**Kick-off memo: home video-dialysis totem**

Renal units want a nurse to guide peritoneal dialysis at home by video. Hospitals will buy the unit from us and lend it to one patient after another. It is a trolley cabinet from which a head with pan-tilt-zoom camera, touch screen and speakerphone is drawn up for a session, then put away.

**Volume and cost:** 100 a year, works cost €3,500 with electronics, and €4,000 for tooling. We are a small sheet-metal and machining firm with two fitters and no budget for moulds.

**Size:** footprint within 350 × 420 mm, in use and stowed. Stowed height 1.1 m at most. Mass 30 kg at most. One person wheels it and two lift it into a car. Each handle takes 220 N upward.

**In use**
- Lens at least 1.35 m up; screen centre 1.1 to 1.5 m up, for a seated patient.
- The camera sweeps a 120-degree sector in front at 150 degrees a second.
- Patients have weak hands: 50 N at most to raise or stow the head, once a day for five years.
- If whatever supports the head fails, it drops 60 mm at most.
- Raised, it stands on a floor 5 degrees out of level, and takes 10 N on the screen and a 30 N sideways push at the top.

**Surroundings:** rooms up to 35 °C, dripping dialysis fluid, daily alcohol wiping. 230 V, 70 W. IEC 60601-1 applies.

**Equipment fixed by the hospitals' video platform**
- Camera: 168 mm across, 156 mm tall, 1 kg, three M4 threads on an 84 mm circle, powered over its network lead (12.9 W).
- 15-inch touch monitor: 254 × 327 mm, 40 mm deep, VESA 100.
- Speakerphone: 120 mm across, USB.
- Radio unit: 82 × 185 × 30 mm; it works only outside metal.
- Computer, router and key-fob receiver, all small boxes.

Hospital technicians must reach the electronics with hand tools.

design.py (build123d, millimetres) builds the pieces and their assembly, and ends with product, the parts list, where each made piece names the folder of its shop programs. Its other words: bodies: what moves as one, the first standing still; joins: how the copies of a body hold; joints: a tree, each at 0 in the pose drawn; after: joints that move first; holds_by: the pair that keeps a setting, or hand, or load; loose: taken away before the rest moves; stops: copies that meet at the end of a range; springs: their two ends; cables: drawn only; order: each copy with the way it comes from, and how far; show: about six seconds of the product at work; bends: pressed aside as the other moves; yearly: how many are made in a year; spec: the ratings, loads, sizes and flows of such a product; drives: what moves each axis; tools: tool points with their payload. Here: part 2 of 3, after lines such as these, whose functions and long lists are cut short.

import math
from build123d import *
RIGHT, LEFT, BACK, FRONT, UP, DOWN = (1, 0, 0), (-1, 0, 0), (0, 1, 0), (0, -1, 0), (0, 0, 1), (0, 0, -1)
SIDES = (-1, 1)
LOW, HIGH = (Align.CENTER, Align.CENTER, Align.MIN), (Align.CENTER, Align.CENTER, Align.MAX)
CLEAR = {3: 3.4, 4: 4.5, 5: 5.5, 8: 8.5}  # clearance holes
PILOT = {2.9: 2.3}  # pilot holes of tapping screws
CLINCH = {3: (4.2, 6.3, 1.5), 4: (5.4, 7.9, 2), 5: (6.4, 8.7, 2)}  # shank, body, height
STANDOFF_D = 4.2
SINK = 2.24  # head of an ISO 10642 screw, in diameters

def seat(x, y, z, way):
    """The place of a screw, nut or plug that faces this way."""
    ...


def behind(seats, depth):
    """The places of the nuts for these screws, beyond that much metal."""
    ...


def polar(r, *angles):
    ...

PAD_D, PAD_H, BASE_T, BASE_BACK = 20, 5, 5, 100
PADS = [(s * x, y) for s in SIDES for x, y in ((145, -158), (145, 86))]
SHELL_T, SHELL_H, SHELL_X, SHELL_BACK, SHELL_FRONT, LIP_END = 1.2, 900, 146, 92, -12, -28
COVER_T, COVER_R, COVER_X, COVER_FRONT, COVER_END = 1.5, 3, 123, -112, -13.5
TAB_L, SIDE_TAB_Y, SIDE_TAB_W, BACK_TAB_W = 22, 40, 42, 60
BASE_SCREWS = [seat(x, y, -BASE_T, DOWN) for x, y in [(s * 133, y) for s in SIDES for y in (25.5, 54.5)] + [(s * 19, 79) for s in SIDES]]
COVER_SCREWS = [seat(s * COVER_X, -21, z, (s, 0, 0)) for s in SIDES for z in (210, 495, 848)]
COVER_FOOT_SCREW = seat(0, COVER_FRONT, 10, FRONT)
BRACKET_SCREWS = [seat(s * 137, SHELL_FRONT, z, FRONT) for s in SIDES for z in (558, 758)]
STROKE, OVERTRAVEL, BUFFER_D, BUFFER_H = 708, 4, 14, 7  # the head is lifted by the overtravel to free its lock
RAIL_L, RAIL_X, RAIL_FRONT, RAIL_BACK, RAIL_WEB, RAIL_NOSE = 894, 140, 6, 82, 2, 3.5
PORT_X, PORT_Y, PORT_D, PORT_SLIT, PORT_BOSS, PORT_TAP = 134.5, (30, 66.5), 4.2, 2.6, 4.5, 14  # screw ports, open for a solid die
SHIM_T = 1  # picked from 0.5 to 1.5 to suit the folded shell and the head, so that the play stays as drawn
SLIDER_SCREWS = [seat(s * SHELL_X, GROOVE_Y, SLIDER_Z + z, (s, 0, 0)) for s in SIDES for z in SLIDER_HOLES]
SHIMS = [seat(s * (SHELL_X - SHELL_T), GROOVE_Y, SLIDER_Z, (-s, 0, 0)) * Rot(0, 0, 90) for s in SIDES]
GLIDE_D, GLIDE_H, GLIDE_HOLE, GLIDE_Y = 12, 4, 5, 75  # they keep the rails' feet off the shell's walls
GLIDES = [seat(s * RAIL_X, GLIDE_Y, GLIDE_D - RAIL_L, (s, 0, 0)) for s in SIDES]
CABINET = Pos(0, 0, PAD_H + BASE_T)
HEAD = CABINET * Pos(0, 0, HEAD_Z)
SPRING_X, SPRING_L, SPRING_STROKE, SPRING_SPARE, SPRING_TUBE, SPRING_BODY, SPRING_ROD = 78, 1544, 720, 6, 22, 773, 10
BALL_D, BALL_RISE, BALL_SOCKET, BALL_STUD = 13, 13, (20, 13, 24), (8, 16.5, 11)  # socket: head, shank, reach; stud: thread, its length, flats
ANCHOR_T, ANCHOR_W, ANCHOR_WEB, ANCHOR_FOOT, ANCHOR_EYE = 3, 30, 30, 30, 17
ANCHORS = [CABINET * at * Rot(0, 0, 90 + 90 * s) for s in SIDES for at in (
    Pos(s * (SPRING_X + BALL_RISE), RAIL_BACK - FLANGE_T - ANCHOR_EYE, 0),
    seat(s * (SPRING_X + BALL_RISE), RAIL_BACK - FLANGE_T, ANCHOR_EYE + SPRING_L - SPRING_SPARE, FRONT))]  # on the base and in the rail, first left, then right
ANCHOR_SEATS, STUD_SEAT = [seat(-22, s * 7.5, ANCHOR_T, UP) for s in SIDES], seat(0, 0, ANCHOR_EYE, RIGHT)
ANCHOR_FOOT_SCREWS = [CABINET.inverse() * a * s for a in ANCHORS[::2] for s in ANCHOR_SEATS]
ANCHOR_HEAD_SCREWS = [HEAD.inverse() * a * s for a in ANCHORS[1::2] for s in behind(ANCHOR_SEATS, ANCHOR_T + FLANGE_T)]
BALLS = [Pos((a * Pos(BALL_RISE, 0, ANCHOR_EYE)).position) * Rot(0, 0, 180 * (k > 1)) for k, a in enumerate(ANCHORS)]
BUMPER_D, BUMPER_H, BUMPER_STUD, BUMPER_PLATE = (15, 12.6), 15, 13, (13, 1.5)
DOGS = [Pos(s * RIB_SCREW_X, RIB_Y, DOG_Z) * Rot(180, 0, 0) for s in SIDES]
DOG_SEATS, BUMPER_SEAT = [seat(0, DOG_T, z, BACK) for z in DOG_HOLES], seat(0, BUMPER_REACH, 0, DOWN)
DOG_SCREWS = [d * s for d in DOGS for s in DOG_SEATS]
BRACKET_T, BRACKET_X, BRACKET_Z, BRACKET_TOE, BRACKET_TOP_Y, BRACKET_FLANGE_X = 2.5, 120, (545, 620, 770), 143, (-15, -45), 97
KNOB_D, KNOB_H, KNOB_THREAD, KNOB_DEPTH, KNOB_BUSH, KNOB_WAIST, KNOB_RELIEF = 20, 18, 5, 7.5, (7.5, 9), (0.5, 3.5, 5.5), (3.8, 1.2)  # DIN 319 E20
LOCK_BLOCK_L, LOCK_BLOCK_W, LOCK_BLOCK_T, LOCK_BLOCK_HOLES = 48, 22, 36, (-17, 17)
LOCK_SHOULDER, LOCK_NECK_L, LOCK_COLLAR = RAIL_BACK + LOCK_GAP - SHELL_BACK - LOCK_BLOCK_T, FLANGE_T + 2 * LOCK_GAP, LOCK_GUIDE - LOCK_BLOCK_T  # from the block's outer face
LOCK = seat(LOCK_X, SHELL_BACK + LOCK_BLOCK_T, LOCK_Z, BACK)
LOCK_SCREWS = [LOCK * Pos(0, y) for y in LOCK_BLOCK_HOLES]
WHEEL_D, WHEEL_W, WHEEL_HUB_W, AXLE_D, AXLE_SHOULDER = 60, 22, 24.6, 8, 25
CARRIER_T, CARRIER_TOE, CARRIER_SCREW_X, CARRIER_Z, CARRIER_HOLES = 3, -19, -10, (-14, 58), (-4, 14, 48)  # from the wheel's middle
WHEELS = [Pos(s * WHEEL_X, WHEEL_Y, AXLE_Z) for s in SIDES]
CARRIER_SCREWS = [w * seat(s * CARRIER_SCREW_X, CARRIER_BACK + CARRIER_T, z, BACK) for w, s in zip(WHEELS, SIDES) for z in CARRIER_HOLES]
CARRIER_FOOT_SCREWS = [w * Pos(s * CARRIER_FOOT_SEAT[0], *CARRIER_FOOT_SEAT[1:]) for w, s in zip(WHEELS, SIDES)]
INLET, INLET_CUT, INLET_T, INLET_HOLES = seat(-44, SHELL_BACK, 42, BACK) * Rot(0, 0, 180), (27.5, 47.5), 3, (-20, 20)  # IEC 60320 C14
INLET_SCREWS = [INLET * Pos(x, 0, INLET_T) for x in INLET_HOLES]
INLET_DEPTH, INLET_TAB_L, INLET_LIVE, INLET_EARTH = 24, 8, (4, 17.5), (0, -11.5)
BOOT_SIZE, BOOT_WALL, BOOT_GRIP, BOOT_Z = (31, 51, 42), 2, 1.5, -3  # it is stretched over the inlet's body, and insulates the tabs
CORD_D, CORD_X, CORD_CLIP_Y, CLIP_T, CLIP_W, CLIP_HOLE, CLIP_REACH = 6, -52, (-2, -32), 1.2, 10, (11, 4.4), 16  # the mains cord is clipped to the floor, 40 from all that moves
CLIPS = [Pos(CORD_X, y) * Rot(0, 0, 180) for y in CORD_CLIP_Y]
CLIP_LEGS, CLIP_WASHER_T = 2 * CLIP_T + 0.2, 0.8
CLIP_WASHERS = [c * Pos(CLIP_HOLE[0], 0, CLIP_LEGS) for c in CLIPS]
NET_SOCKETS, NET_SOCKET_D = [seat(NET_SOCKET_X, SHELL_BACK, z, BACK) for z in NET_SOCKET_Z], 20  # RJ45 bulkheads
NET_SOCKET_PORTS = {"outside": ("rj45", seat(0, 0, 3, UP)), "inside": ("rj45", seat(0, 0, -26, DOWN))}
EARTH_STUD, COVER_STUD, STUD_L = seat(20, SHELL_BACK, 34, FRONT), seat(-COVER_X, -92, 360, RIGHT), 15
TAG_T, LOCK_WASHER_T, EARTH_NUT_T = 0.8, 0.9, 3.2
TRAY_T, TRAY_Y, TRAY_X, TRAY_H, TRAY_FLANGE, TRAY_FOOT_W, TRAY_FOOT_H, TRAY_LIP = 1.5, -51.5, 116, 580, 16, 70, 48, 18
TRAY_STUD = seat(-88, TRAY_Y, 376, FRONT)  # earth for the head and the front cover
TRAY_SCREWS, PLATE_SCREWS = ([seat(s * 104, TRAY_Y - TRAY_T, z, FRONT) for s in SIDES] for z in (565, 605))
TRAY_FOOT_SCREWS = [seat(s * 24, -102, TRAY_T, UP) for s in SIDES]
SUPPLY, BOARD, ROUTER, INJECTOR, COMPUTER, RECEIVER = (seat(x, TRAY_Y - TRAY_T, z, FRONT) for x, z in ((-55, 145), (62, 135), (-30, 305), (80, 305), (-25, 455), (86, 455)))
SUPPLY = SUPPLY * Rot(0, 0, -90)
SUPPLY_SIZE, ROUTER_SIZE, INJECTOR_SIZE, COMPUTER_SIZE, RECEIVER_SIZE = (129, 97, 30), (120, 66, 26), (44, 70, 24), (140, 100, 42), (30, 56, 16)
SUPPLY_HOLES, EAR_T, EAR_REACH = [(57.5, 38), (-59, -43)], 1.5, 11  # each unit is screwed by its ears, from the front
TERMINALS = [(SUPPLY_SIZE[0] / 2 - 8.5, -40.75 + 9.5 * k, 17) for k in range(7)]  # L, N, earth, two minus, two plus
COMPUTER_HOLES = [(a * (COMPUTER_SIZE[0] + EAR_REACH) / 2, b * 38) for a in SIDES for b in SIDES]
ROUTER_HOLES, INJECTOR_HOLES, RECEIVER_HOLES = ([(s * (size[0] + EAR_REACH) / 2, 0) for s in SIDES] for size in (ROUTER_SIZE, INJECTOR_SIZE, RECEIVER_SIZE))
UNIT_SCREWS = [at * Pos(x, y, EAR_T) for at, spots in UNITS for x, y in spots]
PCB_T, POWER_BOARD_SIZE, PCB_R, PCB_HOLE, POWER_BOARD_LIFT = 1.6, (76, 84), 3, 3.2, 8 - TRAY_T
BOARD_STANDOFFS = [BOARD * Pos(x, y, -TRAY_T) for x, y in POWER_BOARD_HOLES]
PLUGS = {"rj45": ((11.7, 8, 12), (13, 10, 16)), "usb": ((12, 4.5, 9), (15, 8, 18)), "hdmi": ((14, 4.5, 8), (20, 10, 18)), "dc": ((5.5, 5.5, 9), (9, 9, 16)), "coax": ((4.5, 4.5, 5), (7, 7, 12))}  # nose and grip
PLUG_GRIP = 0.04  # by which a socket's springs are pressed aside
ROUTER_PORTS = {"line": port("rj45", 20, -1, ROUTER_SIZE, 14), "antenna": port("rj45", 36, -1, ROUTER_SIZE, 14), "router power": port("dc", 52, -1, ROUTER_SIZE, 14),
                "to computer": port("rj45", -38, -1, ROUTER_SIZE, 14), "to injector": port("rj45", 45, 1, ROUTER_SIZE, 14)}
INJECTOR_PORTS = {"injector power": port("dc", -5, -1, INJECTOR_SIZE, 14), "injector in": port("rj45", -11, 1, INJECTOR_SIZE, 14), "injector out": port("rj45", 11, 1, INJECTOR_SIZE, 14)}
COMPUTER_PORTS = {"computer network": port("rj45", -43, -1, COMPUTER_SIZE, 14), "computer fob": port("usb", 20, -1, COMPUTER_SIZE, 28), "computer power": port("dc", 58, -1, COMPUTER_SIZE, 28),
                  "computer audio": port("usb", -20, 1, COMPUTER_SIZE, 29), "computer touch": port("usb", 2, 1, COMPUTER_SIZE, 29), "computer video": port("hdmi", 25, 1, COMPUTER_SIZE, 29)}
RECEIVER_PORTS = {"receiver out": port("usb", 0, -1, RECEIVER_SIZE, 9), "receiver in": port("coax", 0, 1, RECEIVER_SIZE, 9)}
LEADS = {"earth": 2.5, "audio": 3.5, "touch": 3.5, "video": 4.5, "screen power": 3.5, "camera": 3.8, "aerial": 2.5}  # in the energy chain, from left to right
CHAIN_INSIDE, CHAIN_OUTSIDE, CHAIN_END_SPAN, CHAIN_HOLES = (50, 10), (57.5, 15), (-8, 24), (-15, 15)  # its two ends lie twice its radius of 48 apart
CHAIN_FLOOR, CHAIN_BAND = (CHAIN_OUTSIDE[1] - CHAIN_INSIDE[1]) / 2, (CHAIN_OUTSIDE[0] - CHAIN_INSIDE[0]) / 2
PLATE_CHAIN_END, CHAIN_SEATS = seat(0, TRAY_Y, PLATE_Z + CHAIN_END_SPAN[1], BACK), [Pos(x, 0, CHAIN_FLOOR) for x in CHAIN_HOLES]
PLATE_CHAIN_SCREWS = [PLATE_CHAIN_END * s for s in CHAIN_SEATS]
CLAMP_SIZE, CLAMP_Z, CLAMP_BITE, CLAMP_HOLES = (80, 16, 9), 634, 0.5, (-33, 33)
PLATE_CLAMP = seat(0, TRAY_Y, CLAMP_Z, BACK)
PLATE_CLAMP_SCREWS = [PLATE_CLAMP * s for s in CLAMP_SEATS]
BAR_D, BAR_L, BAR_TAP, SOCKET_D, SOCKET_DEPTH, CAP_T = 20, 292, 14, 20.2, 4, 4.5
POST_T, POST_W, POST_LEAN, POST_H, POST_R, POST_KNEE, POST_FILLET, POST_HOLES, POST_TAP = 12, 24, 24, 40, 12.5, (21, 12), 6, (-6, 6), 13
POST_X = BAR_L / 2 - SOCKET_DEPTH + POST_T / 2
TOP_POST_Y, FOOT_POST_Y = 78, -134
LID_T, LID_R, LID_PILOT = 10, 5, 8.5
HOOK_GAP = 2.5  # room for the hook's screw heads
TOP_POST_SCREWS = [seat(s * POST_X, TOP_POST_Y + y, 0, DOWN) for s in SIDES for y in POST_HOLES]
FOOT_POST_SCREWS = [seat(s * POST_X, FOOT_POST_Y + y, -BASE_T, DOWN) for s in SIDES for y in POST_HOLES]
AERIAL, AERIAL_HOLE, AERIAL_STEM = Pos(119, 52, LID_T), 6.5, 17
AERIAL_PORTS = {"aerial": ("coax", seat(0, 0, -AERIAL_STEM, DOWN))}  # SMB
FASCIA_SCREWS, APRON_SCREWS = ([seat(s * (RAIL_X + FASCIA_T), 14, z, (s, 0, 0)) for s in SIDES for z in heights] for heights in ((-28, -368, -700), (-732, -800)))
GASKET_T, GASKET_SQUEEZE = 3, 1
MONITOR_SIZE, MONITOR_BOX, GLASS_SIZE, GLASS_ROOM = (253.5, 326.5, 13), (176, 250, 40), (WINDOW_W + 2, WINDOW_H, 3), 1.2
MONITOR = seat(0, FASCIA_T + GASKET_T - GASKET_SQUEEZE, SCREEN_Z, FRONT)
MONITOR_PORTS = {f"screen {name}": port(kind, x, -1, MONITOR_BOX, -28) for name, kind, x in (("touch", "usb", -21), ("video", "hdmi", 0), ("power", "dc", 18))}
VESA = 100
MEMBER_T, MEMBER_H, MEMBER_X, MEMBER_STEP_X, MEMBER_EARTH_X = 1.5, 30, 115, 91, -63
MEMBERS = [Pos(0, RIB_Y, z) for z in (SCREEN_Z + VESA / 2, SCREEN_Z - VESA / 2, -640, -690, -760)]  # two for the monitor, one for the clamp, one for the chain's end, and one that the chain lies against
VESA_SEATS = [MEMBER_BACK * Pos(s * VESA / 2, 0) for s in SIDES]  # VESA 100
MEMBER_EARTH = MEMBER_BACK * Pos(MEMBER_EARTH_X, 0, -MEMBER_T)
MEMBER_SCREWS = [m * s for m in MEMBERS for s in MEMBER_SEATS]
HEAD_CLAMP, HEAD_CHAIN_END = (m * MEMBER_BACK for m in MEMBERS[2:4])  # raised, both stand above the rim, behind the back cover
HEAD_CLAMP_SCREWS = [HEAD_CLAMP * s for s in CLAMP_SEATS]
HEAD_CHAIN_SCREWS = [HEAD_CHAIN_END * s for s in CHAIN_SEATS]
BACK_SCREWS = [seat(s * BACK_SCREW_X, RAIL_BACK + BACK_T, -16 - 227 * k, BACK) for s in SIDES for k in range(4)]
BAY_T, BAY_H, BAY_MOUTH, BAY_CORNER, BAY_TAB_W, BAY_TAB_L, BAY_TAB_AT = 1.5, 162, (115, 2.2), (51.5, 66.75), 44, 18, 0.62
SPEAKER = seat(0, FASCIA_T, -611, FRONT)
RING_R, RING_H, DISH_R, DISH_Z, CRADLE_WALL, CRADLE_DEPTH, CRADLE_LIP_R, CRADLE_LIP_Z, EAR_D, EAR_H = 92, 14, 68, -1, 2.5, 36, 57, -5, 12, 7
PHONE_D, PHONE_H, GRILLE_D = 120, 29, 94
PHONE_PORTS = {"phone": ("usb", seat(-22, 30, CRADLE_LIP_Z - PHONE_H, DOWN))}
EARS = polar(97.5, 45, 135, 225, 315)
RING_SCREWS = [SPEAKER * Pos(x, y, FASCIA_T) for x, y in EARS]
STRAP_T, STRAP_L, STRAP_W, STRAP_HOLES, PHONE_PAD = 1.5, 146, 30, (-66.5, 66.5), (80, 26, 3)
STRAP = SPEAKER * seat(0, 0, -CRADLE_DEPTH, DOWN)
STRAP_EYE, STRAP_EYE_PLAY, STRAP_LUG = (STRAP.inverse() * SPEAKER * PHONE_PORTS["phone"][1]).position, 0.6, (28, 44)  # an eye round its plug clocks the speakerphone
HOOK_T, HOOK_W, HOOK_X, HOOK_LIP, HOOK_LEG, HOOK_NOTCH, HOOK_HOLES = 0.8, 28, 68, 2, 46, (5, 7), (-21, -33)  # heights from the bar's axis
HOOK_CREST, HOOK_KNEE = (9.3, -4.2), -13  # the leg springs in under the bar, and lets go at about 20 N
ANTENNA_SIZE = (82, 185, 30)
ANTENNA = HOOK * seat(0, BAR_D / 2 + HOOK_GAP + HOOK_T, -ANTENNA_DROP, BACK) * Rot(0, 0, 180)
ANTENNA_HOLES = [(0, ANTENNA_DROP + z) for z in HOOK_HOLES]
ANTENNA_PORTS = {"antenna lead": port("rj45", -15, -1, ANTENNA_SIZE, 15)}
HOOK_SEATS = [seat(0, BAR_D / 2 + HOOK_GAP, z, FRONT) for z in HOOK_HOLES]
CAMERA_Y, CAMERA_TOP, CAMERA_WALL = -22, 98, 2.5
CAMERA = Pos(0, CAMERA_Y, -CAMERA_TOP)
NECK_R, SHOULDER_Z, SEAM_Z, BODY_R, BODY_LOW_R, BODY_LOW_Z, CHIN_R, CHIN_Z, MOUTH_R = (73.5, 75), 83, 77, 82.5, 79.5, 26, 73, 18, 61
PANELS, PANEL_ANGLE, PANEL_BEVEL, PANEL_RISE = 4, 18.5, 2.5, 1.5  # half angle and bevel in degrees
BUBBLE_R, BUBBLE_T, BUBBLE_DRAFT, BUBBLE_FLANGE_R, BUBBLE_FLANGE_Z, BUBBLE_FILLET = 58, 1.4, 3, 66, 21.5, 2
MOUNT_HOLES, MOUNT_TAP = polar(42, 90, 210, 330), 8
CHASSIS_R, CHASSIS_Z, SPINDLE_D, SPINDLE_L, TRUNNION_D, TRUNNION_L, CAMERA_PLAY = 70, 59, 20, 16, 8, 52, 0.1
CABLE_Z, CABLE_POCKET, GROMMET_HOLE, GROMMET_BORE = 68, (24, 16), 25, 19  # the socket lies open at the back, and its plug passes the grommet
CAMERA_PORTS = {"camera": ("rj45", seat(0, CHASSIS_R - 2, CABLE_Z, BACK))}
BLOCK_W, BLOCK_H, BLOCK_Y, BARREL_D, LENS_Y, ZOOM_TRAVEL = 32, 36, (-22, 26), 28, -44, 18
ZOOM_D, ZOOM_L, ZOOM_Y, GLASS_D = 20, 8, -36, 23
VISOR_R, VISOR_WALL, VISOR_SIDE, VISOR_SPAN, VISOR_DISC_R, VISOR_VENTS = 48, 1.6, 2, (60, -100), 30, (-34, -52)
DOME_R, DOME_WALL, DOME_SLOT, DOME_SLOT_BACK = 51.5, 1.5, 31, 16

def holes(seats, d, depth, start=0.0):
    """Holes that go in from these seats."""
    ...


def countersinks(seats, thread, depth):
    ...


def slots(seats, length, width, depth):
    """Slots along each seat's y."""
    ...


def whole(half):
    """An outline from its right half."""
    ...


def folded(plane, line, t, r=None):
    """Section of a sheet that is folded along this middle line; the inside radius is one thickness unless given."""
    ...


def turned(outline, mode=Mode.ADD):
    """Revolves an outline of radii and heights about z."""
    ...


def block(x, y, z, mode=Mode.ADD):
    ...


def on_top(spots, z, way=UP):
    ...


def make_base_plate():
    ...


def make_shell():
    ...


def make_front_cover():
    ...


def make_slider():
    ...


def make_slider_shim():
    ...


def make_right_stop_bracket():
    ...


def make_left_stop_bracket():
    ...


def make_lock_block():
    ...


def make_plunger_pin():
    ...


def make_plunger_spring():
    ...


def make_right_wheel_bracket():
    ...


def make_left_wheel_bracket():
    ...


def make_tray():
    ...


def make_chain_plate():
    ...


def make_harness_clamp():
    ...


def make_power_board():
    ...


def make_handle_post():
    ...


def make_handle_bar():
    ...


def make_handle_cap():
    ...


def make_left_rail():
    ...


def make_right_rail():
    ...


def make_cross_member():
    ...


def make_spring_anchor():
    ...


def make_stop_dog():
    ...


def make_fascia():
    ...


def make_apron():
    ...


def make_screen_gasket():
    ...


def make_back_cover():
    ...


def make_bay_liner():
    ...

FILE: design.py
def make_speaker_cradle():
    w, cup = CRADLE_WALL, PHONE_D / 2 + 0.4
    with BuildPart() as cradle:
        with BuildSketch(Plane.XZ):
            with BuildLine():
                rim = Polyline((CRADLE_LIP_R, DISH_Z - 2), (CRADLE_LIP_R, CRADLE_LIP_Z), (cup, CRADLE_LIP_Z), (cup, -CRADLE_DEPTH), (cup + w, -CRADLE_DEPTH), (cup + w, CRADLE_LIP_Z - 1),
                               (DISH_R + w, CRADLE_LIP_Z - 1), (RING_R - w, RING_H - 4), (RING_R - w, -w), (RING_R + 4, -w), (RING_R + 4, 0), (RING_R, 0), (RING_R, RING_H - 4))
                crest = ThreePointArc(rim @ 1, (RING_R - 2, RING_H - 0.5), (RING_R - 6, RING_H - 0.4))
                dish = SagittaArc(crest @ 1, (DISH_R, DISH_Z), -1.2)
                Polyline(dish @ 1, (DISH_R - 1, DISH_Z - 2), rim @ 0)
            make_face()
        revolve(axis=Axis.Z)
        with Locations(*on_top(EARS, 0)):
            Cylinder(EAR_D / 2, EAR_H, align=HIGH)
        with Locations(*on_top([(x, 0) for x in STRAP_HOLES], CRADLE_LIP_Z)):
            Cylinder(4.5, CRADLE_DEPTH + CRADLE_LIP_Z, align=HIGH)
        holes(on_top(EARS, 0), 4, EAR_H)  # for heat-set inserts
        holes(on_top([(x, 0) for x in STRAP_HOLES], -CRADLE_DEPTH, DOWN), PILOT[2.9], 11)
    return cradle.part


def make_speaker_strap():
    with BuildPart() as strap:
        with BuildSketch():
            RectangleRounded(STRAP_L, STRAP_W, 6)
            with Locations((STRAP_EYE.X, 0)):
                RectangleRounded(*STRAP_LUG, 6, align=(Align.CENTER, Align.MAX))
            with Locations((STRAP_EYE.X, STRAP_EYE.Y)):
                RectangleRounded(*[size + STRAP_EYE_PLAY for size in PLUGS["usb"][1][:2]], 2, mode=Mode.SUBTRACT)
        extrude(amount=STRAP_T)
        holes(on_top([(x, 0) for x in STRAP_HOLES], STRAP_T), CLEAR[3], STRAP_T)
    return strap.part


def make_speaker_pad():
    with BuildPart() as pad:
        with BuildSketch():
            RectangleRounded(*PHONE_PAD[:2], 4)
        extrude(amount=PHONE_PAD[2])
    return pad.part


def make_antenna_hook():
    t = HOOK_T
    y = (BAR_D + t) / 2
    leg = y + HOOK_GAP
    with BuildPart() as hook:
        extrude(folded(Plane.YZ, [(-y, -HOOK_LIP), (-y, y), (leg, y), HOOK_CREST, (leg, HOOK_KNEE), (leg, -HOOK_LEG)], t), amount=HOOK_W / 2, both=True)
        slots([seat(0, -y, -HOOK_LIP, FRONT)], 2 * HOOK_NOTCH[1], HOOK_NOTCH[0], t)
        holes(HOOK_SEATS, CLEAR[3], t)
    return hook.part


# Standard parts
def hex_socket(d, top, depth):
    with BuildSketch(Plane.XY.offset(top)) as socket:
        RegularPolygon(0.31 * d, 6, major_radius=False)
    extrude(socket.sketch, amount=-depth, mode=Mode.SUBTRACT)


def make_button_screw(d, length):
    head, high = {3: (5.7, 1.65), 4: (7.6, 2.2), 5: (9.5, 2.75)}[d]
    with BuildPart() as screw:
        turned([(0, -length), (0.38 * d, -length), (d / 2, 0.12 * d - length), (d / 2, 0), (head / 2, 0), (head / 2, 0.15 * high), (0.43 * head, 0.5 * high), (0.39 * d, high), (0, high)])
        hex_socket(d, high, 0.6 * high)
    return screw.part


def make_sunk_screw(d, length):
    with BuildPart() as screw:
        turned([(0, -length), (0.4 * d, -length), (d / 2, 0.1 * d - length), (d / 2, (1 - SINK) * d / 2), (SINK * d / 2, 0), (0, 0)])
        hex_socket(d, 0, 0.4 * d)
    return screw.part


def make_tapping_screw(d, length):
    head, high = 1.9 * d, 0.83 * d
    with BuildPart() as screw:
        turned([(0, -length), (0.1 * d, -length), (d / 2, 0.8 * d - length), (d / 2, 0), (head / 2, 0), (head / 2, 0.5 * high), (0.31 * head, high), (0, high)])
        with Locations(Pos(0, 0, high), Pos(0, 0, high) * Rot(0, 0, 90)):
            Box(d, 0.25 * d, high, mode=Mode.SUBTRACT)
    return screw.part


def make_ring(bore, outside, height):
    with BuildPart() as ring:
        turned([(bore / 2, 0), (outside / 2, 0), (outside / 2, height), (bore / 2, height)])
    return ring.part


def make_clinch_nut(d):
    shank, body, high = CLINCH[d]
    with BuildPart() as nut:
        turned([(d / 2, -0.9), (shank / 2, -0.9), (shank / 2, 0), (body / 2, 0), (body / 2, high), (d / 2, high)])
    return nut.part


def make_nut(d, flats, high, collar=0.0):
    with BuildPart() as nut:
        with BuildSketch():
            RegularPolygon(flats / 2, 6, major_radius=False)
        extrude(amount=high)
        Cylinder(0.47 * flats, high + collar, align=LOW)
        holes([Pos(0, 0, high + collar)], d, high + collar)
    return nut.part


def make_pin(d, length):
    with BuildPart() as pin:
        Cylinder(d / 2, length, align=LOW)
    return pin.part


def make_insert(d, length):
    with BuildPart() as insert:
        turned([(d / 2, 0), (d / 2 + 0.5, 0), (d / 2 + 0.5, -length), (d / 2, -length)])
    return insert.part


def make_foot(d, high):
    with BuildPart() as foot:
        Cone(0.42 * d, d / 2, high, align=HIGH)
    return foot.part


def make_glide():
    r, stem, wall = GLIDE_D / 2, GLIDE_HOLE / 2 - 0.05, RAIL_WEB + 0.1
    with BuildPart() as glide:
        turned([(0, GLIDE_H), (r - 1.5, GLIDE_H), (r, GLIDE_H - 1.5), (r, 0), (stem, 0), (stem, -wall), (stem + 0.35, -wall - 0.4), (stem - 0.5, -6), (stem - 1, -6), (stem - 1, 0), (0, 0)])
        with Locations(Pos(0, 0, -0.3), Pos(0, 0, -0.3) * Rot(0, 0, 90)):
            Box(GLIDE_D, 1, 6, align=HIGH, mode=Mode.SUBTRACT)
    return glide.part


def make_grommet():
    bore, r, t = GROMMET_BORE / 2, GROMMET_HOLE / 2, BAY_T / 2
    with BuildPart() as grommet:
        turned([(bore, -t - 1.5), (r + 2, -t - 1.5), (r + 2, -t), (r, -t), (r, t), (r + 2, t), (r + 2, t + 1.5), (bore, t + 1.5)])
    return grommet.part


def make_cord_clip():
    t, (hole_x, hole_d) = CLIP_T, CLIP_HOLE
    r, bend, axis, upper = (CORD_D + t) / 2, 1 + t / 2, CORD_D / 2 + t, CLIP_LEGS - t / 2
    fall = math.degrees(math.asin((axis - upper - bend) / (r + bend)))
    knee = (r + bend) * math.cos(math.radians(fall))
    with BuildPart() as clip:
        with BuildLine(Plane.XZ) as band:
            Line((CLIP_REACH, t / 2), (0, t / 2))
            CenterArc((0, axis), r, -90, -270 - fall)
            CenterArc((knee, upper + bend), bend, 180 - fall, 90 + fall)
            Line((knee, upper), (CLIP_REACH, upper))
        with BuildSketch(Plane(seat(CLIP_REACH, 0, t / 2, LEFT))):
            Rectangle(CLIP_W, t)
        sweep(path=band.line)
        holes([Pos(hole_x, 0, CLIP_LEGS)], hole_d, CLIP_LEGS)
    return clip.part


def make_bumper():
    plate_d, plate_t = BUMPER_PLATE
    with BuildPart() as bumper:
        Cone(BUMPER_D[1] / 2, BUMPER_D[0] / 2, BUMPER_H, align=HIGH)
        fillet(bumper.edges().group_by(Axis.Z)[0], 0.9)
        Cylinder(plate_d / 2, plate_t, align=HIGH, mode=Mode.SUBTRACT)
    return bumper.part


def make_bumper_stud():
    plate_d, plate_t = BUMPER_PLATE
    with BuildPart() as stud:
        Cylinder(2, BUMPER_STUD, align=LOW)
        chamfer(stud.edges().group_by(Axis.Z)[-1], 0.4)
        Cylinder(plate_d / 2, plate_t, align=HIGH)
    return stud.part


def make_shoulder_screw():
    with BuildPart() as screw:
        turned([(0, -11), (2.4, -11), (3, -10.4), (3, -2.6), (2.3, -2.6), (2.3, 0), (AXLE_D / 2, 0), (AXLE_D / 2, AXLE_SHOULDER), (6.5, AXLE_SHOULDER), (6.5, AXLE_SHOULDER + 5), (6, AXLE_SHOULDER + 5.5), (0, AXLE_SHOULDER + 5.5)])
        hex_socket(6.5, AXLE_SHOULDER + 5.5, 3.3)
    return screw.part


def make_ring_terminal():
    with BuildPart() as terminal:
        with BuildSketch():
            Circle(4)
            with Locations((5, 0)):
                Rectangle(6, 4)
            Circle(2.15, mode=Mode.SUBTRACT)
        extrude(amount=TAG_T)
        with Locations(seat(7, 0, 2.3, RIGHT)):
            Cylinder(2.2, 10, align=LOW)
    return terminal.part


# Bought units: their outsides and mounting holes
def make_wheel_centre():
    r, x = WHEEL_D / 2 - 7, WHEEL_W / 2
    with BuildPart() as centre:
        turned([(r, h) for h, r in whole([(WHEEL_HUB_W / 2, AXLE_D / 2 + 0.05), (WHEEL_HUB_W / 2, 8), (3, 9), (3, r - 3), (x, r - 2), (x, r)])])
    return centre.part


def make_wheel_tread():
    with BuildPart() as tread:
        Cylinder(WHEEL_D / 2, WHEEL_W)
        fillet(tread.edges().filter_by(GeomType.CIRCLE), 5)
        Cylinder(WHEEL_D / 2 - 7, WHEEL_W, mode=Mode.SUBTRACT)
    return tread.part


def ball_socket(way):
    """An end of the gas spring about its ball's middle: the stud lies along x, and the shank points up (1) or down (-1)."""
    head, shank, reach = BALL_SOCKET
    with BuildPart() as socket:
        with Locations(seat(-0.3 * BALL_D, 0, 0, RIGHT)):
            Cylinder(head / 2, BALL_D, align=LOW)
        fillet(socket.edges().group_by(Axis.X)[-1], 2)
        with Locations(seat(0, 0, way * reach, (0, 0, way))):
            Cylinder(shank / 2, reach - 0.4 * head, align=HIGH)
        Sphere(BALL_D / 2 + 0.1, mode=Mode.SUBTRACT)
    return socket.part


def make_gas_spring_tube():
    top = -BALL_SOCKET[2]
    with BuildPart() as tube:
        with Locations((0, 0, top)):
            Cylinder(SPRING_TUBE / 2, SPRING_BODY, align=HIGH)
        fillet(tube.edges().filter_by(GeomType.CIRCLE), 3)
        holes([seat(0, 0, top - SPRING_BODY, DOWN)], SPRING_ROD + 0.2, SPRING_BODY - 6)
        add(ball_socket(-1))
    return tube.part


def make_gas_spring_rod():
    reach = BALL_SOCKET[2]
    with BuildPart() as rod:
        with Locations((0, 0, reach)):
            Cylinder(SPRING_ROD / 2, SPRING_L - SPRING_STROKE - 2 * reach - 8, align=LOW)
        add(ball_socket(1))
    return rod.part


def make_ball_stud():
    thread, length, flats = BALL_STUD
    with BuildPart() as stud:
        with BuildSketch():
            RegularPolygon(flats / 2, 6, major_radius=False)
        extrude(amount=0.35 * BALL_RISE)
        Cylinder(0.27 * BALL_D, BALL_RISE, align=LOW)
        Cylinder(thread / 2, length, align=HIGH)
        with Locations((0, 0, BALL_RISE)):
            Sphere(BALL_D / 2)
    return stud.part


def make_chain_end():
    (width, height), (root, tip) = CHAIN_OUTSIDE, CHAIN_END_SPAN
    with BuildPart() as end:
        block((-width / 2, width / 2), (root, tip), (0, height))
        fillet(end.edges().filter_by(Axis.X).group_by(Axis.Y)[-1], height / 2 - 0.5)
        block((-CHAIN_INSIDE[0] / 2, CHAIN_INSIDE[0] / 2), (root, tip), (CHAIN_FLOOR, height), Mode.SUBTRACT)
        holes(CHAIN_SEATS, CLEAR[3], CHAIN_FLOOR)
    return end.part


def knob_bush():
    """Half section of the knob's insert, which is moulded in by its waist."""
    (bush, depth), (deep, low, high) = KNOB_BUSH, KNOB_WAIST
    r = bush / 2
    return [(0, 0), (r, 0), (r, low), (r - deep, low), (r - deep, high), (r, high), (r, depth), (0, depth)]


def make_plunger_knob():
    with BuildPart() as knob:
        with Locations((0, 0, KNOB_H - KNOB_D / 2)):
            Sphere(KNOB_D / 2)
        split(bisect_by=Plane.XY)
        turned(knob_bush(), Mode.SUBTRACT)
    return knob.part


def make_knob_insert():
    with BuildPart() as insert:
        turned(knob_bush())
        holes([seat(0, 0, 0, DOWN)], KNOB_THREAD, KNOB_DEPTH)
    return insert.part


def make_inlet():
    with BuildPart() as inlet:
        with BuildSketch():
            RectangleRounded(31, 51.5, 2)
            SlotOverall(50, 10)
        extrude(amount=INLET_T)
        with BuildSketch():
            RectangleRounded(INLET_CUT[0] - 0.4, INLET_CUT[1] - 0.4, 2.3)
        extrude(amount=-INLET_DEPTH)
        with BuildSketch(Plane.XY.offset(INLET_T)):
            Polygon(*whole([(12.3, -21.8), (12.3, -10.2), (7.3, -5.2)]), align=None)
        extrude(amount=-16.5, mode=Mode.SUBTRACT)
        with Locations((-7, -15.5, -14), (7, -15.5, -14), (0, -11.5, -14)):
            Box(2, 4, 15.5, align=LOW)
        with Locations((*INLET_EARTH, -INLET_DEPTH), *[(s * INLET_LIVE[0], INLET_LIVE[1], -INLET_DEPTH) for s in SIDES]):
            Box(0.8, 4.8, 2 * INLET_TAB_L)
        block((-9.6, 9.6), (7.5, 20.5), (-6, INLET_T), Mode.SUBTRACT)
        block((-12, 12), (-3.7, 4.3), (INLET_T - 0.6, INLET_T), Mode.SUBTRACT)  # drawer with a fuse for each pole
        countersinks(on_top([(x, 0) for x in INLET_HOLES], INLET_T), 3, INLET_T)
    return inlet.part


def make_inlet_boot():
    width, height, depth = BOOT_SIZE
    with BuildPart() as boot:
        with BuildSketch():
            RectangleRounded(width, height, 4)
        extrude(amount=-depth)
        with BuildSketch():
            RectangleRounded(*(v - 0.4 - BOOT_GRIP for v in INLET_CUT), 2.2)
        extrude(amount=BOOT_WALL - depth, mode=Mode.SUBTRACT)
        holes([seat(0, INLET_LIVE[1], -depth, DOWN)], CORD_D + 0.5, BOOT_WALL)
        holes([seat(*INLET_EARTH, -depth, DOWN)], LEADS["earth"] + 0.5, BOOT_WALL)
    return boot.part


def make_rocker():
    with BuildPart() as rocker:
        with BuildSketch(Plane.XZ):
            Polygon((-8.8, 3.2), (0, 1.8), (8.8, 3.2), (8.2, -3), (-8.2, -3), align=None)
        extrude(amount=6.3, both=True)
    return rocker.part


def nose(kind, mode):
    width, height, depth = PLUGS[kind][0]
    width, height = (v + PLUG_GRIP * (mode == Mode.ADD) for v in (width, height))
    if width == height:
        Cylinder(width / 2, depth, align=HIGH, mode=mode)
    else:
        Box(width, height, depth, align=HIGH, mode=mode)


def sockets(ports):
    for kind, at in ports.values():
        with Locations(at):
            nose(kind, Mode.SUBTRACT)


def make_plug(kind):
    width, height, length = PLUGS[kind][1]
    with BuildPart() as plug:
        with BuildSketch():
            RectangleRounded(width, height, 0.45 * height if width == height else 2)
        extrude(amount=length)
        chamfer(plug.edges().group_by(Axis.Z)[-1], 1)
        nose(kind, Mode.ADD)
    return plug.part


def make_net_socket():
    with BuildPart() as socket:
        turned([(0, 3), (12, 3), (13, 2), (13, 0), (NET_SOCKET_D / 2, 0), (NET_SOCKET_D / 2, -26), (0, -26)])
        sockets(NET_SOCKET_PORTS)
    return socket.part


def make_unit(size, spots, ports, fins=0):
    """A closed electronics unit whose base stands out as an ear on each side."""
    with BuildPart() as unit:
        Box(*size, align=LOW)
        fillet(unit.edges().filter_by(Axis.Y).group_by(Axis.Z)[-1], 3)
        with BuildSketch():
            RectangleRounded(size[0] + 2 * EAR_REACH, size[1], 4)
        extrude(amount=EAR_T)
        if fins:
            with Locations((0, 0, size[2])):
                with GridLocations(size[0] / (fins + 2), 0, fins, 1):
                    Box(5, size[1], 10, mode=Mode.SUBTRACT)
        holes(on_top(spots, EAR_T), CLEAR[3], EAR_T)
        sockets(ports)
    return unit.part


def make_supply():
    length, width, height = SUPPLY_SIZE
    edge = length / 2 - 17
    with BuildPart() as supply:
        block((-length / 2, edge), (-width / 2, width / 2), (0, height))
        with Locations((*SUPPLY_HOLES[1], 0)):
            Box(EAR_REACH, EAR_REACH, height, align=LOW, mode=Mode.SUBTRACT)
        Box(length, width, EAR_T, align=LOW)
        block((edge, edge + 15), (-46.25, 21.75), (0, 17))
        with Locations(*TERMINALS):
            Cylinder(3.3, 2.5, align=LOW)
        with Locations(*[(edge + 7.5, -45.5 + 9.5 * k, 0) for k in range(8)]):
            Box(15, 1.5, height - 5, align=LOW)
        with Locations((-8.5, 0, height)):
            with GridLocations(8, 0, 12, 1):
                Box(4, 70, 2, mode=Mode.SUBTRACT)
        holes(on_top(SUPPLY_HOLES, EAR_T), CLEAR[3], EAR_T)
    return supply.part


def make_terminal_cover():
    length, _, height = SUPPLY_SIZE
    with BuildPart() as cover:
        block((length / 2 - 17, length / 2), (-46.25, 21.75), (height - 1.7, height - 0.5))
        block((length / 2 - 1.2, length / 2), (-46.25, 21.75), (height - 7.5, height - 0.5))
    return cover.part


def make_monitor():
    with BuildPart() as monitor:
        Box(*MONITOR_SIZE, align=HIGH)
        Box(*MONITOR_BOX, align=HIGH)
        Box(GLASS_SIZE[0] + 2 * GLASS_ROOM, GLASS_SIZE[1] + 2 * GLASS_ROOM, GLASS_SIZE[2], align=HIGH, mode=Mode.SUBTRACT)
        holes(on_top([(a * VESA / 2, b * VESA / 2) for a in SIDES for b in SIDES], -MONITOR_BOX[2], DOWN), 4, 8)
        sockets(MONITOR_PORTS)
    return monitor.part


def make_touch_glass():
    with BuildPart() as glass:
        Box(*GLASS_SIZE, align=HIGH)
    return glass.part


def make_speakerphone():
    r, grille, z = PHONE_D / 2, GRILLE_D / 2, CRADLE_LIP_Z
    with BuildPart() as phone:
        turned([(0, z - PHONE_H), (r - 14, z - PHONE_H), (r - 3, z - PHONE_H + 9), (r, z - 8), (r, z), (CRADLE_LIP_R - 0.4, z), (CRADLE_LIP_R - 0.4, z + 3), (grille + 1, z + 7), (grille, z + 7), (grille, z + 4), (0, z + 4)])
        for angle in (0, 25, 90, 155, 180, 205, 270):  # touch keys
            with Locations(Rot(0, 0, angle) * Pos(grille + 5.3, 0, z + 5) * Rot(0, 25, 0)):
                Cylinder(2, 0.8, mode=Mode.SUBTRACT)
        sockets(PHONE_PORTS)
    return phone.part


def make_speaker_grille():
    r, z = GRILLE_D / 2, CRADLE_LIP_Z + 4
    with BuildPart() as grille:
        with BuildSketch(Plane.XZ):
            with BuildLine():
                edge = Polyline((0, z + 7), (0, z), (r, z), (r, z + 3.5))
                TangentArc(edge @ 0, edge @ 1, tangent=(1, 0))
            make_face()
        revolve(axis=Axis.Z)
        holes([seat(0, r - 3, z + 7, UP)], 3, 5)  # window of the status lamp
    return grille.part


def make_antenna():
    width, height, depth = ANTENNA_SIZE
    with BuildPart() as antenna:
        Box(*ANTENNA_SIZE, align=LOW)
        fillet(antenna.edges().filter_by(Axis.Y).group_by(Axis.Z)[-1], 12)
        fillet(antenna.edges().filter_by(Axis.Y).group_by(Axis.Z)[0], 5)
        with Locations(*[(s * (HOOK_W / 2 + 8), 0, 0) for s in SIDES]):
            Box(8, height, 2, mode=Mode.SUBTRACT)
        holes(on_top(ANTENNA_HOLES, 0, DOWN), 3, 6)
        sockets(ANTENNA_PORTS)
    return antenna.part


def make_aerial():
    with BuildPart() as aerial:
        turned([(0, -AERIAL_STEM), (3, -AERIAL_STEM), (3, 0), (4.5, 0), (4.5, 1), (2, 1), (2, 15), (1, 16), (0, 16)])
        sockets(AERIAL_PORTS)
    return aerial.part


def raised_panels(low, high):
    """The raised bands round the camera, between two points of its outline."""
    with BuildPart() as panel:
        for r, z in (low, high):
            with BuildSketch(Plane.XY.offset(z)):
                with BuildLine():
                    face = CenterArc((0, 0), r + PANEL_RISE, -PANEL_ANGLE, 2 * PANEL_ANGLE)
                    root = CenterArc((0, 0), r - 1, -PANEL_ANGLE - PANEL_BEVEL, 2 * (PANEL_ANGLE + PANEL_BEVEL))
                    for end in (0, 1):
                        Line(face @ end, root @ end)
                make_face()
        loft(ruled=True)
    with PolarLocations(0, PANELS):
        add(panel.part)


def cable_pocket():
    with Locations(CAMERA_PORTS["camera"][1]):
        Box(*CABLE_POCKET, BODY_R, align=LOW, mode=Mode.SUBTRACT)


def make_camera_cap():
    top, low = NECK_R
    with BuildPart() as cap:
        turned([(0, CAMERA_TOP), (top, CAMERA_TOP), (low, SHOULDER_Z + 2), (low + 1.5, SHOULDER_Z), (BODY_R - 1, SHOULDER_Z), (BODY_R, SHOULDER_Z - 1), (BODY_R, SEAM_Z + 0.5), (BODY_R - 0.5, SEAM_Z),
                (CHASSIS_R, SEAM_Z), (CHASSIS_R, CHASSIS_Z), (0, CHASSIS_Z)])
        raised_panels((BODY_R, SEAM_Z + 0.5), (BODY_R, SHOULDER_Z - 1))
        holes(on_top(MOUNT_HOLES, CAMERA_TOP), 4, MOUNT_TAP)
        holes([seat(0, 0, CHASSIS_Z, DOWN)], SPINDLE_D + CAMERA_PLAY, SPINDLE_L)
        cable_pocket()
        sockets(CAMERA_PORTS)
    return cap.part


def make_camera_housing():
    w = CAMERA_WALL
    with BuildPart() as housing:
        with BuildSketch(Plane.XZ):
            with BuildLine():
                wall = Polyline((CHIN_R, CHIN_Z), (MOUTH_R, CHIN_Z), (MOUTH_R, BUBBLE_FLANGE_Z), (CHIN_R, BUBBLE_FLANGE_Z), (BODY_LOW_R - w, BODY_LOW_Z + 1), (BODY_R - w, SEAM_Z), (BODY_R - 0.5, SEAM_Z),
                                (BODY_R, SEAM_Z - 0.5), (BODY_LOW_R, BODY_LOW_Z))
                SagittaArc(wall @ 1, wall @ 0, 1.2)
            make_face()
        revolve(axis=Axis.Z)
        raised_panels((BODY_LOW_R, BODY_LOW_Z), (BODY_R, SEAM_Z - 0.5))
        cable_pocket()
    return housing.part


def bubble_line(inset, brim):
    """A face of the bubble from its crown to the brim, that far inside its outside; the flange's outer face is z = 0."""
    r, bend, draft = BUBBLE_R - inset, BUBBLE_FILLET + inset, math.radians(BUBBLE_DRAFT)
    equator = Vector(r * math.cos(draft), BUBBLE_FLANGE_Z + r * math.sin(draft))
    corner = Vector(equator.X + (equator.Y + inset) * math.tan(draft), -inset)
    with BuildLine() as line:
        CenterArc((0, BUBBLE_FLANGE_Z), r, BUBBLE_DRAFT, 90 - BUBBLE_DRAFT)
        FilletPolyline(equator, corner, (brim, -inset), radius=bend)
    return line.line


def make_bubble():
    crown = BUBBLE_FLANGE_Z + BUBBLE_R
    with BuildPart() as bubble:
        with BuildSketch(Plane.XZ):
            with BuildLine():
                add(bubble_line(0, BUBBLE_FLANGE_R))
                add(bubble_line(BUBBLE_T, BUBBLE_FLANGE_R))
                Line((0, crown), (0, crown - BUBBLE_T))
                Line((BUBBLE_FLANGE_R, 0), (BUBBLE_FLANGE_R, -BUBBLE_T))
            make_face()
        revolve(axis=Axis.Z)
    return bubble.part


def make_dome():
    deck = CHASSIS_Z - CAMERA_PLAY
    with BuildPart() as dome:
        with BuildSketch(Plane.XZ):
            with BuildLine():
                Polyline((0, -DOME_R), (0, deck + SPINDLE_L), (SPINDLE_D / 2, deck + SPINDLE_L), (SPINDLE_D / 2, deck), (DOME_R, deck), (DOME_R, 0))
                CenterArc((0, 0), DOME_R, -90, 90)
            make_face()
        revolve(axis=Axis.Z)
        with BuildPart(mode=Mode.SUBTRACT):
            Sphere(DOME_R - DOME_WALL, rotation=(0, 90, 0))
            Box(BLOCK_W + 2 * (VISOR_SIDE + CAMERA_PLAY), 2 * DOME_R, 2 * DOME_R, mode=Mode.INTERSECT)
        with BuildSketch(Plane.XY.offset(BUBBLE_FLANGE_Z)):
            with Locations((0, DOME_SLOT_BACK - DOME_R)):
                SlotOverall(2 * DOME_R, DOME_SLOT, rotation=90)
        extrude(amount=-2 * DOME_R, mode=Mode.SUBTRACT)
        Cylinder((TRUNNION_D + CAMERA_PLAY) / 2, TRUNNION_L + 1, rotation=(0, 90, 0), mode=Mode.SUBTRACT)
    return dome.part


def make_visor():
    inner, outer = BLOCK_W / 2, BLOCK_W / 2 + VISOR_SIDE
    with BuildPart() as visor:
        Sphere(VISOR_R, rotation=(0, 90, 0))
        with BuildSketch(Plane.YZ):
            Polygon((0, 0), *polar(2 * VISOR_R, 180 - VISOR_SPAN[0], 170, 225, 180 - VISOR_SPAN[1]), align=None)
            Circle(VISOR_DISC_R)
        extrude(amount=outer, both=True, mode=Mode.INTERSECT)
        with BuildPart(mode=Mode.SUBTRACT):
            Sphere(VISOR_R - VISOR_WALL, rotation=(0, 90, 0))
            Box(2 * inner, 2 * VISOR_R, 2 * VISOR_R, mode=Mode.INTERSECT)
        holes([seat(0, -VISOR_R, 0, FRONT)], BARREL_D + 1, VISOR_R / 2)
        holes([seat(outer, 0, 0, RIGHT)], TRUNNION_D, 2 * outer)
        slots([Rot(-a, 0, 0) * seat(x, 2 - VISOR_R, 0, FRONT) for a in VISOR_VENTS for x in (-9, -3, 3, 9)], 9, 2.2, 3)
    return visor.part


def make_zoom_block():
    with BuildPart() as zoom:
        block((-BLOCK_W / 2, BLOCK_W / 2), BLOCK_Y, (-BLOCK_H / 2, BLOCK_H / 2))
        chamfer(zoom.edges().filter_by(Axis.Y), 2)
        with Locations(seat(0, LENS_Y, 0, FRONT)):
            Cylinder(BARREL_D / 2, BLOCK_Y[0] - LENS_Y, align=HIGH)
        holes([seat(0, LENS_Y, 0, FRONT)], GLASS_D + 0.1, 4)
        holes([seat(0, ZOOM_Y, 0, FRONT)], ZOOM_D + 0.1, ZOOM_L + ZOOM_TRAVEL)
        holes([seat(0, LENS_Y, 0, FRONT)], ZOOM_D - 3, ZOOM_Y - LENS_Y)
        Cylinder(TRUNNION_D / 2, TRUNNION_L, rotation=(0, 90, 0))
    return zoom.part


def make_lens(d, thick):
    with BuildPart() as lens:
        with BuildSketch(Plane.XZ):
            with BuildLine():
                edge = Polyline((0, thick + 1.5), (0, 0), (d / 2, 0), (d / 2, thick))
                TangentArc(edge @ 0, edge @ 1, tangent=(1, 0))
            make_face()
        revolve(axis=Axis.Z)
    return lens.part


# Where the pieces stand
DOME_CAMERA = HEAD * CAMERA
HANDLES = [HEAD * Pos(0, TOP_POST_Y, LID_T), CABINET * Pos(0, FOOT_POST_Y, 0) * Rot(0, 0, 180)]
CAP_SEATS = [h * seat(s * (POST_X + POST_T / 2 - SOCKET_DEPTH), POST_LEAN, POST_H, (s, 0, 0)) for h in HANDLES for s in SIDES]
AXLES = [w * seat(0, 0, 0, (-s, 0, 0)) for w, s in zip(WHEELS, SIDES)]
BALL_STUDS, BUMPERS = [a * STUD_SEAT for a in ANCHORS], behind([d * BUMPER_SEAT for d in DOGS], 0)
EARTH_TAGS, TRAY_TAGS = ([stud * Pos(0, 0, t + TAG_T * k + (LOCK_WASHER_T + EARTH_NUT_T) * (k > 0)) * Rot(0, 0, angle) for k, angle in enumerate(angles)]
                         for stud, t, angles in ((EARTH_STUD, SHELL_T, (180, 115, 50)), (TRAY_STUD, TRAY_T, (225, 135, 270))))  # the incoming earth lies under a nut of its own
COVER_TAG = COVER_STUD * Pos(0, 0, COVER_T) * Rot(0, 0, -90)
HEAD_STUD = MEMBERS[2] * MEMBER_EARTH
HEAD_TAG = HEAD_STUD * Pos(0, 0, MEMBER_T) * Rot(0, 0, -90)
EARTH_WASHERS = [at * Pos(0, 0, TAG_T) for at in (*[CABINET * tag for tag in (*EARTH_TAGS[::2], *TRAY_TAGS[::2], COVER_TAG)], HEAD * HEAD_TAG)]
ROCKER = CABINET * INLET * Pos(0, 14, INLET_T - 1)

SOCKETED = {"Router-1": (CABINET * ROUTER, ROUTER_PORTS), "Injector-1": (CABINET * INJECTOR, INJECTOR_PORTS), "Computer-1": (CABINET * COMPUTER, COMPUTER_PORTS), "Fob receiver-1": (CABINET * RECEIVER, RECEIVER_PORTS),
            "Network socket-1": (CABINET * NET_SOCKETS[0], {"line socket": NET_SOCKET_PORTS["inside"]}),
            "Network socket-2": (CABINET * NET_SOCKETS[1], {"antenna socket": NET_SOCKET_PORTS["inside"], "antenna outside": NET_SOCKET_PORTS["outside"]}),
            "Monitor-1": (HEAD * MONITOR, MONITOR_PORTS), "Antenna-1": (HEAD * ANTENNA, ANTENNA_PORTS), "Camera cap-1": (DOME_CAMERA, CAMERA_PORTS),
            "Speakerphone-1": (HEAD * SPEAKER, PHONE_PORTS), "Fob aerial-1": (HEAD * AERIAL, AERIAL_PORTS)}
PLUGGED = {name: (kind, at * spot, unit) for unit, (at, ports) in SOCKETED.items() for name, (kind, spot) in ports.items()}
PLUG_NAMES = {"rj45": "Network plug", "usb": "USB plug", "hdmi": "Video plug", "dc": "Power plug", "coax": "Aerial plug"}


def placed(frame, seats, piece):
    return [frame * s * piece for s in seats]


def lifted(seats, height):
    return [s * Pos(0, 0, height) for s in seats]


def plugs(kind):
    return placed(Location(), [at for k, at, _ in PLUGGED.values() if k == kind], make_plug(kind))


if __name__ == "__main__":
    m3x5, m3x6, m4x6, m4x8, m5x8 = (make_button_screw(d, length) for d, length in ((3, 5), (3, 6), (4, 6), (4, 8), (5, 8)))
    clinch3, clinch4, clinch5 = make_clinch_nut(3), make_clinch_nut(4), make_clinch_nut(5)
    sunk5x20, tapping, m3x12, stud = make_sunk_screw(5, 20), make_tapping_screw(2.9, 9.5), make_button_screw(3, 12), make_pin(4, STUD_L)
    tag, clamp, chain_end = make_ring_terminal(), make_harness_clamp(), make_chain_end()
    assembly = Compound(children=[
        CABINET * make_base_plate(),  # Base plate-1
        *placed(CABINET, on_top(PADS, -BASE_T), make_foot(PAD_D, PAD_H)),  # Floor pad
        CABINET * make_shell(),  # Shell-1
        *placed(CABINET, BASE_SCREWS, make_sunk_screw(5, 10)),  # Base screw
        *placed(CABINET, behind(BASE_SCREWS, BASE_T + SHELL_T) + behind(CARRIER_SCREWS, CARRIER_T + SHELL_T), clinch5),  # Clinch nut M5
        *placed(CABINET, behind(LOCK_SCREWS, LOCK_BLOCK_T + SHELL_T) + behind(BRACKET_SCREWS, SHELL_T + BRACKET_T) + behind(TRAY_SCREWS, TRAY_T + BRACKET_T) + behind([COVER_FOOT_SCREW], COVER_T + TRAY_T), clinch4),  # Clinch nut M4
        *placed(CABINET, behind(COVER_SCREWS, COVER_T + SHELL_T) + behind(INLET_SCREWS, INLET_T + SHELL_T), clinch3),  # Clinch nut M3
        CABINET * make_front_cover(),  # Front cover-1
        *placed(CABINET, COVER_SCREWS, m3x5),  # Cover screw
        CABINET * COVER_FOOT_SCREW * m4x6,  # Cover foot screw-1
        *placed(CABINET, on_top([(s * PORT_X, SIDE_TAB_Y) for s in SIDES], SHELL_T, DOWN), make_foot(BUFFER_D, BUFFER_H)),  # Buffer
        *placed(CABINET, SHIMS, make_slider_shim()),  # Slider shim
        *placed(CABINET, lifted(SHIMS, SHIM_T), make_slider()),  # Slider
        *placed(CABINET, SLIDER_SCREWS, make_button_screw(5, 12)),  # Slider screw
        CABINET * Pos(0, 0, BRACKET_Z[0]) * make_left_stop_bracket(),  # Left stop bracket-1
        CABINET * Pos(0, 0, BRACKET_Z[0]) * make_right_stop_bracket(),  # Right stop bracket-1
        *placed(CABINET, BRACKET_SCREWS, m4x6),  # Bracket screw
        *placed(Location(), ANCHORS, make_spring_anchor()),  # Spring anchor
        *placed(CABINET, ANCHOR_FOOT_SCREWS, m5x8),  # Anchor screw
        *placed(HEAD, ANCHOR_HEAD_SCREWS, m5x8),  # Anchor screw
        *placed(Location(), [a * s for a in ANCHORS[1::2] for s in ANCHOR_SEATS], clinch5),  # Anchor nut
        *placed(Location(), BALLS[::2], make_gas_spring_rod()),  # Gas spring rod
        *placed(Location(), BALLS[1::2], make_gas_spring_tube()),  # Gas spring tube
        *placed(Location(), BALL_STUDS, make_ball_stud()),  # Ball stud
        *placed(Location(), behind(BALL_STUDS, ANCHOR_T), make_nut(8, 13, 6.8, 2.4)),  # Ball stud nut
        CABINET * LOCK * make_lock_block(),  # Lock block-1
        *placed(CABINET, LOCK_SCREWS, make_button_screw(4, 40)),  # Lock screw
        CABINET * LOCK * Pos(0, 0, LOCK_COLLAR) * make_plunger_spring(),  # Plunger spring-1
        CABINET * LOCK * make_plunger_knob(),  # Plunger knob-1
        CABINET * LOCK * make_knob_insert(),  # Knob insert-1
        CABINET * LOCK * make_plunger_pin(),  # Plunger pin-1
        CABINET * WHEELS[0] * make_left_wheel_bracket(),  # Left wheel bracket-1
        CABINET * WHEELS[1] * make_right_wheel_bracket(),  # Right wheel bracket-1
        *placed(CABINET, CARRIER_SCREWS, m5x8),  # Wheel bracket screw
        *placed(CABINET, CARRIER_FOOT_SCREWS, m5x8),  # Heel screw
        *placed(CABINET, AXLES, make_wheel_centre()),  # Wheel centre
        *placed(CABINET, AXLES, make_wheel_tread()),  # Wheel tread
        *placed(CABINET, lifted(AXLES, -AXLE_SHOULDER / 2), make_shoulder_screw()),  # Wheel axle
        *placed(CABINET, behind(AXLES, AXLE_SHOULDER / 2 + CARRIER_T), make_nut(6, 10, 5.2, 1.8)),  # Axle nut
        CABINET * INLET * make_inlet(),  # Mains inlet-1
        ROCKER * Rot(0, -9, 0) * make_rocker(),  # Mains rocker-1
        *placed(CABINET, INLET_SCREWS, make_sunk_screw(3, 8)),  # Inlet screw
        CABINET * INLET * Pos(0, 0, BOOT_Z) * make_inlet_boot(),  # Inlet boot-1
        *placed(CABINET, CLIPS, make_cord_clip()),  # Cord clip
        *placed(CABINET, CLIP_WASHERS, make_ring(4.3, 9, CLIP_WASHER_T)),  # Clip washer
        *placed(CABINET, lifted(CLIP_WASHERS, CLIP_WASHER_T), m4x8),  # Clip screw
        *placed(CABINET, NET_SOCKETS, make_net_socket()),  # Network socket
        *placed(CABINET, behind(NET_SOCKETS, SHELL_T), make_nut(NET_SOCKET_D, 24, 4)),  # Socket nut
        *placed(CABINET, [EARTH_STUD, COVER_STUD, TRAY_STUD], stud),  # Earth stud
        *placed(CABINET, [*EARTH_TAGS, *TRAY_TAGS, COVER_TAG], tag),  # Earth tag
        *placed(Location(), EARTH_WASHERS, make_ring(4.1, 7.6, LOCK_WASHER_T)),  # Earth washer
        *placed(Location(), lifted(EARTH_WASHERS, LOCK_WASHER_T), make_nut(4, 7, EARTH_NUT_T)),  # Earth nut
        CABINET * make_tray(),  # Tray-1
        *placed(CABINET, TRAY_SCREWS + TRAY_FOOT_SCREWS, m4x6),  # Tray screw
        CABINET * SUPPLY * make_supply(),  # Power supply-1
        CABINET * SUPPLY * make_terminal_cover(),  # Terminal cover-1
        CABINET * ROUTER * make_unit(ROUTER_SIZE, ROUTER_HOLES, ROUTER_PORTS),  # Router-1
        CABINET * INJECTOR * make_unit(INJECTOR_SIZE, INJECTOR_HOLES, INJECTOR_PORTS),  # Injector-1
        CABINET * COMPUTER * make_unit(COMPUTER_SIZE, COMPUTER_HOLES, COMPUTER_PORTS, 13),  # Computer-1
        CABINET * RECEIVER * make_unit(RECEIVER_SIZE, RECEIVER_HOLES, RECEIVER_PORTS),  # Fob receiver-1
        *placed(CABINET, UNIT_SCREWS, m3x5),  # Unit screw
        *placed(CABINET, behind(UNIT_SCREWS, EAR_T + TRAY_T), clinch3),  # Unit nut
        *placed(CABINET, BOARD_STANDOFFS, make_ring(3, STANDOFF_D, TRAY_T + POWER_BOARD_LIFT)),  # Tray standoff
        CABINET * BOARD * Pos(0, 0, POWER_BOARD_LIFT) * make_power_board(),  # Power board-1
        *placed(CABINET, lifted(BOARD_STANDOFFS, TRAY_T + POWER_BOARD_LIFT + PCB_T), m3x6),  # Power board screw
        CABINET * make_chain_plate(),  # Chain plate-1
        *placed(CABINET, PLATE_SCREWS, m4x6),  # Plate screw
        *placed(CABINET, behind(PLATE_SCREWS, TRAY_T + BRACKET_T), clinch4),  # Plate nut
        CABINET * PLATE_CLAMP * clamp,  # Harness clamp-1
        *placed(CABINET, PLATE_CLAMP_SCREWS, m3x12),  # Clamp screw
        *placed(CABINET, behind(PLATE_CLAMP_SCREWS, CLAMP_SIZE[2] + TRAY_T), clinch3),  # Clamp nut
        CABINET * PLATE_CHAIN_END * chain_end,  # Chain end-1
        *placed(CABINET, PLATE_CHAIN_SCREWS, m3x6),  # Chain screw
        *placed(CABINET, behind(PLATE_CHAIN_SCREWS, CHAIN_FLOOR + TRAY_T), clinch3),  # Chain nut
        *plugs("rj45"),  # Network plug
        *plugs("usb"),  # USB plug
        *plugs("hdmi"),  # Video plug
        *plugs("dc"),  # Power plug
        *plugs("coax"),  # Aerial plug
        *placed(Location(), [h * seat(s * POST_X, 0, 0, RIGHT) for h in HANDLES for s in SIDES], make_handle_post()),  # Handle post
        *placed(Location(), [h * seat(0, POST_LEAN, POST_H, RIGHT) for h in HANDLES], make_handle_bar()),  # Handle bar
        *placed(Location(), CAP_SEATS, make_handle_cap()),  # Handle cap
        *placed(Location(), lifted(CAP_SEATS, CAP_T), sunk5x20),  # Handle screw
        *placed(CABINET, FOOT_POST_SCREWS, make_sunk_screw(4, 16)),  # Foot post screw
        *placed(HEAD, TOP_POST_SCREWS, make_sunk_screw(4, 20)),  # Top post screw
        HEAD * make_left_rail(),  # Left rail-1
        HEAD * make_right_rail(),  # Right rail-1
        *placed(HEAD, GLIDES, make_glide()),  # Rail glide
        *placed(HEAD, MEMBERS, make_cross_member()),  # Cross member
        *placed(HEAD, MEMBER_SCREWS, m4x6),  # Member screw
        *placed(HEAD, DOGS, make_stop_dog()),  # Stop dog
        *placed(HEAD, DOG_SCREWS, make_button_screw(4, 10)),  # Dog screw
        *placed(HEAD, BUMPERS, make_bumper()),  # Bumper
        *placed(HEAD, BUMPERS, make_bumper_stud()),  # Bumper stud
        HEAD * HEAD_CHAIN_END * chain_end,  # Chain end-2
        *placed(HEAD, HEAD_CHAIN_SCREWS, m3x6),  # Chain screw
        *placed(HEAD, behind(HEAD_CHAIN_SCREWS, CHAIN_FLOOR + MEMBER_T), clinch3),  # Chain nut
        HEAD * HEAD_CLAMP * clamp,  # Harness clamp-2
        *placed(HEAD, HEAD_CLAMP_SCREWS, m3x12),  # Clamp screw
        *placed(HEAD, behind(HEAD_CLAMP_SCREWS, CLAMP_SIZE[2] + MEMBER_T), clinch3),  # Clamp nut
        HEAD * HEAD_TAG * tag,  # Earth tag-8
        HEAD * HEAD_STUD * stud,  # Earth stud-4
        HEAD * MONITOR * make_monitor(),  # Monitor-1
        HEAD * MONITOR * make_touch_glass(),  # Touch glass-1
        *placed(HEAD, [m * s for m in MEMBERS[:2] for s in VESA_SEATS], m4x8),  # Monitor screw
        HEAD * make_fascia(),  # Fascia-1
        HEAD * MONITOR * Pos(0, 0, -GASKET_SQUEEZE) * make_screen_gasket(),  # Screen gasket-1
        *placed(HEAD, FASCIA_SCREWS, m3x5),  # Fascia screw
        HEAD * make_apron(),  # Apron-1
        *placed(HEAD, APRON_SCREWS, m3x5),  # Apron screw
        HEAD * SPEAKER * make_speaker_cradle(),  # Speaker cradle-1
        *placed(HEAD * SPEAKER, on_top(EARS, 0), make_insert(3, 4)),  # Cradle insert
        *placed(HEAD, RING_SCREWS, m3x6),  # Cradle screw
        HEAD * SPEAKER * make_speakerphone(),  # Speakerphone-1
        HEAD * SPEAKER * make_speaker_grille(),  # Speaker grille-1
        HEAD * STRAP * make_speaker_strap(),  # Speaker strap-1
        HEAD * STRAP * Pos(0, 0, -PHONE_PAD[2]) * make_speaker_pad(),  # Speaker pad-1
        *placed(HEAD * STRAP, on_top([(x, 0) for x in STRAP_HOLES], STRAP_T), tapping),  # Strap screw
        HEAD * make_back_cover(),  # Back cover-1
        *placed(HEAD, BACK_SCREWS, m3x5),  # Back screw
        HEAD * make_bay_liner(),  # Bay liner-1
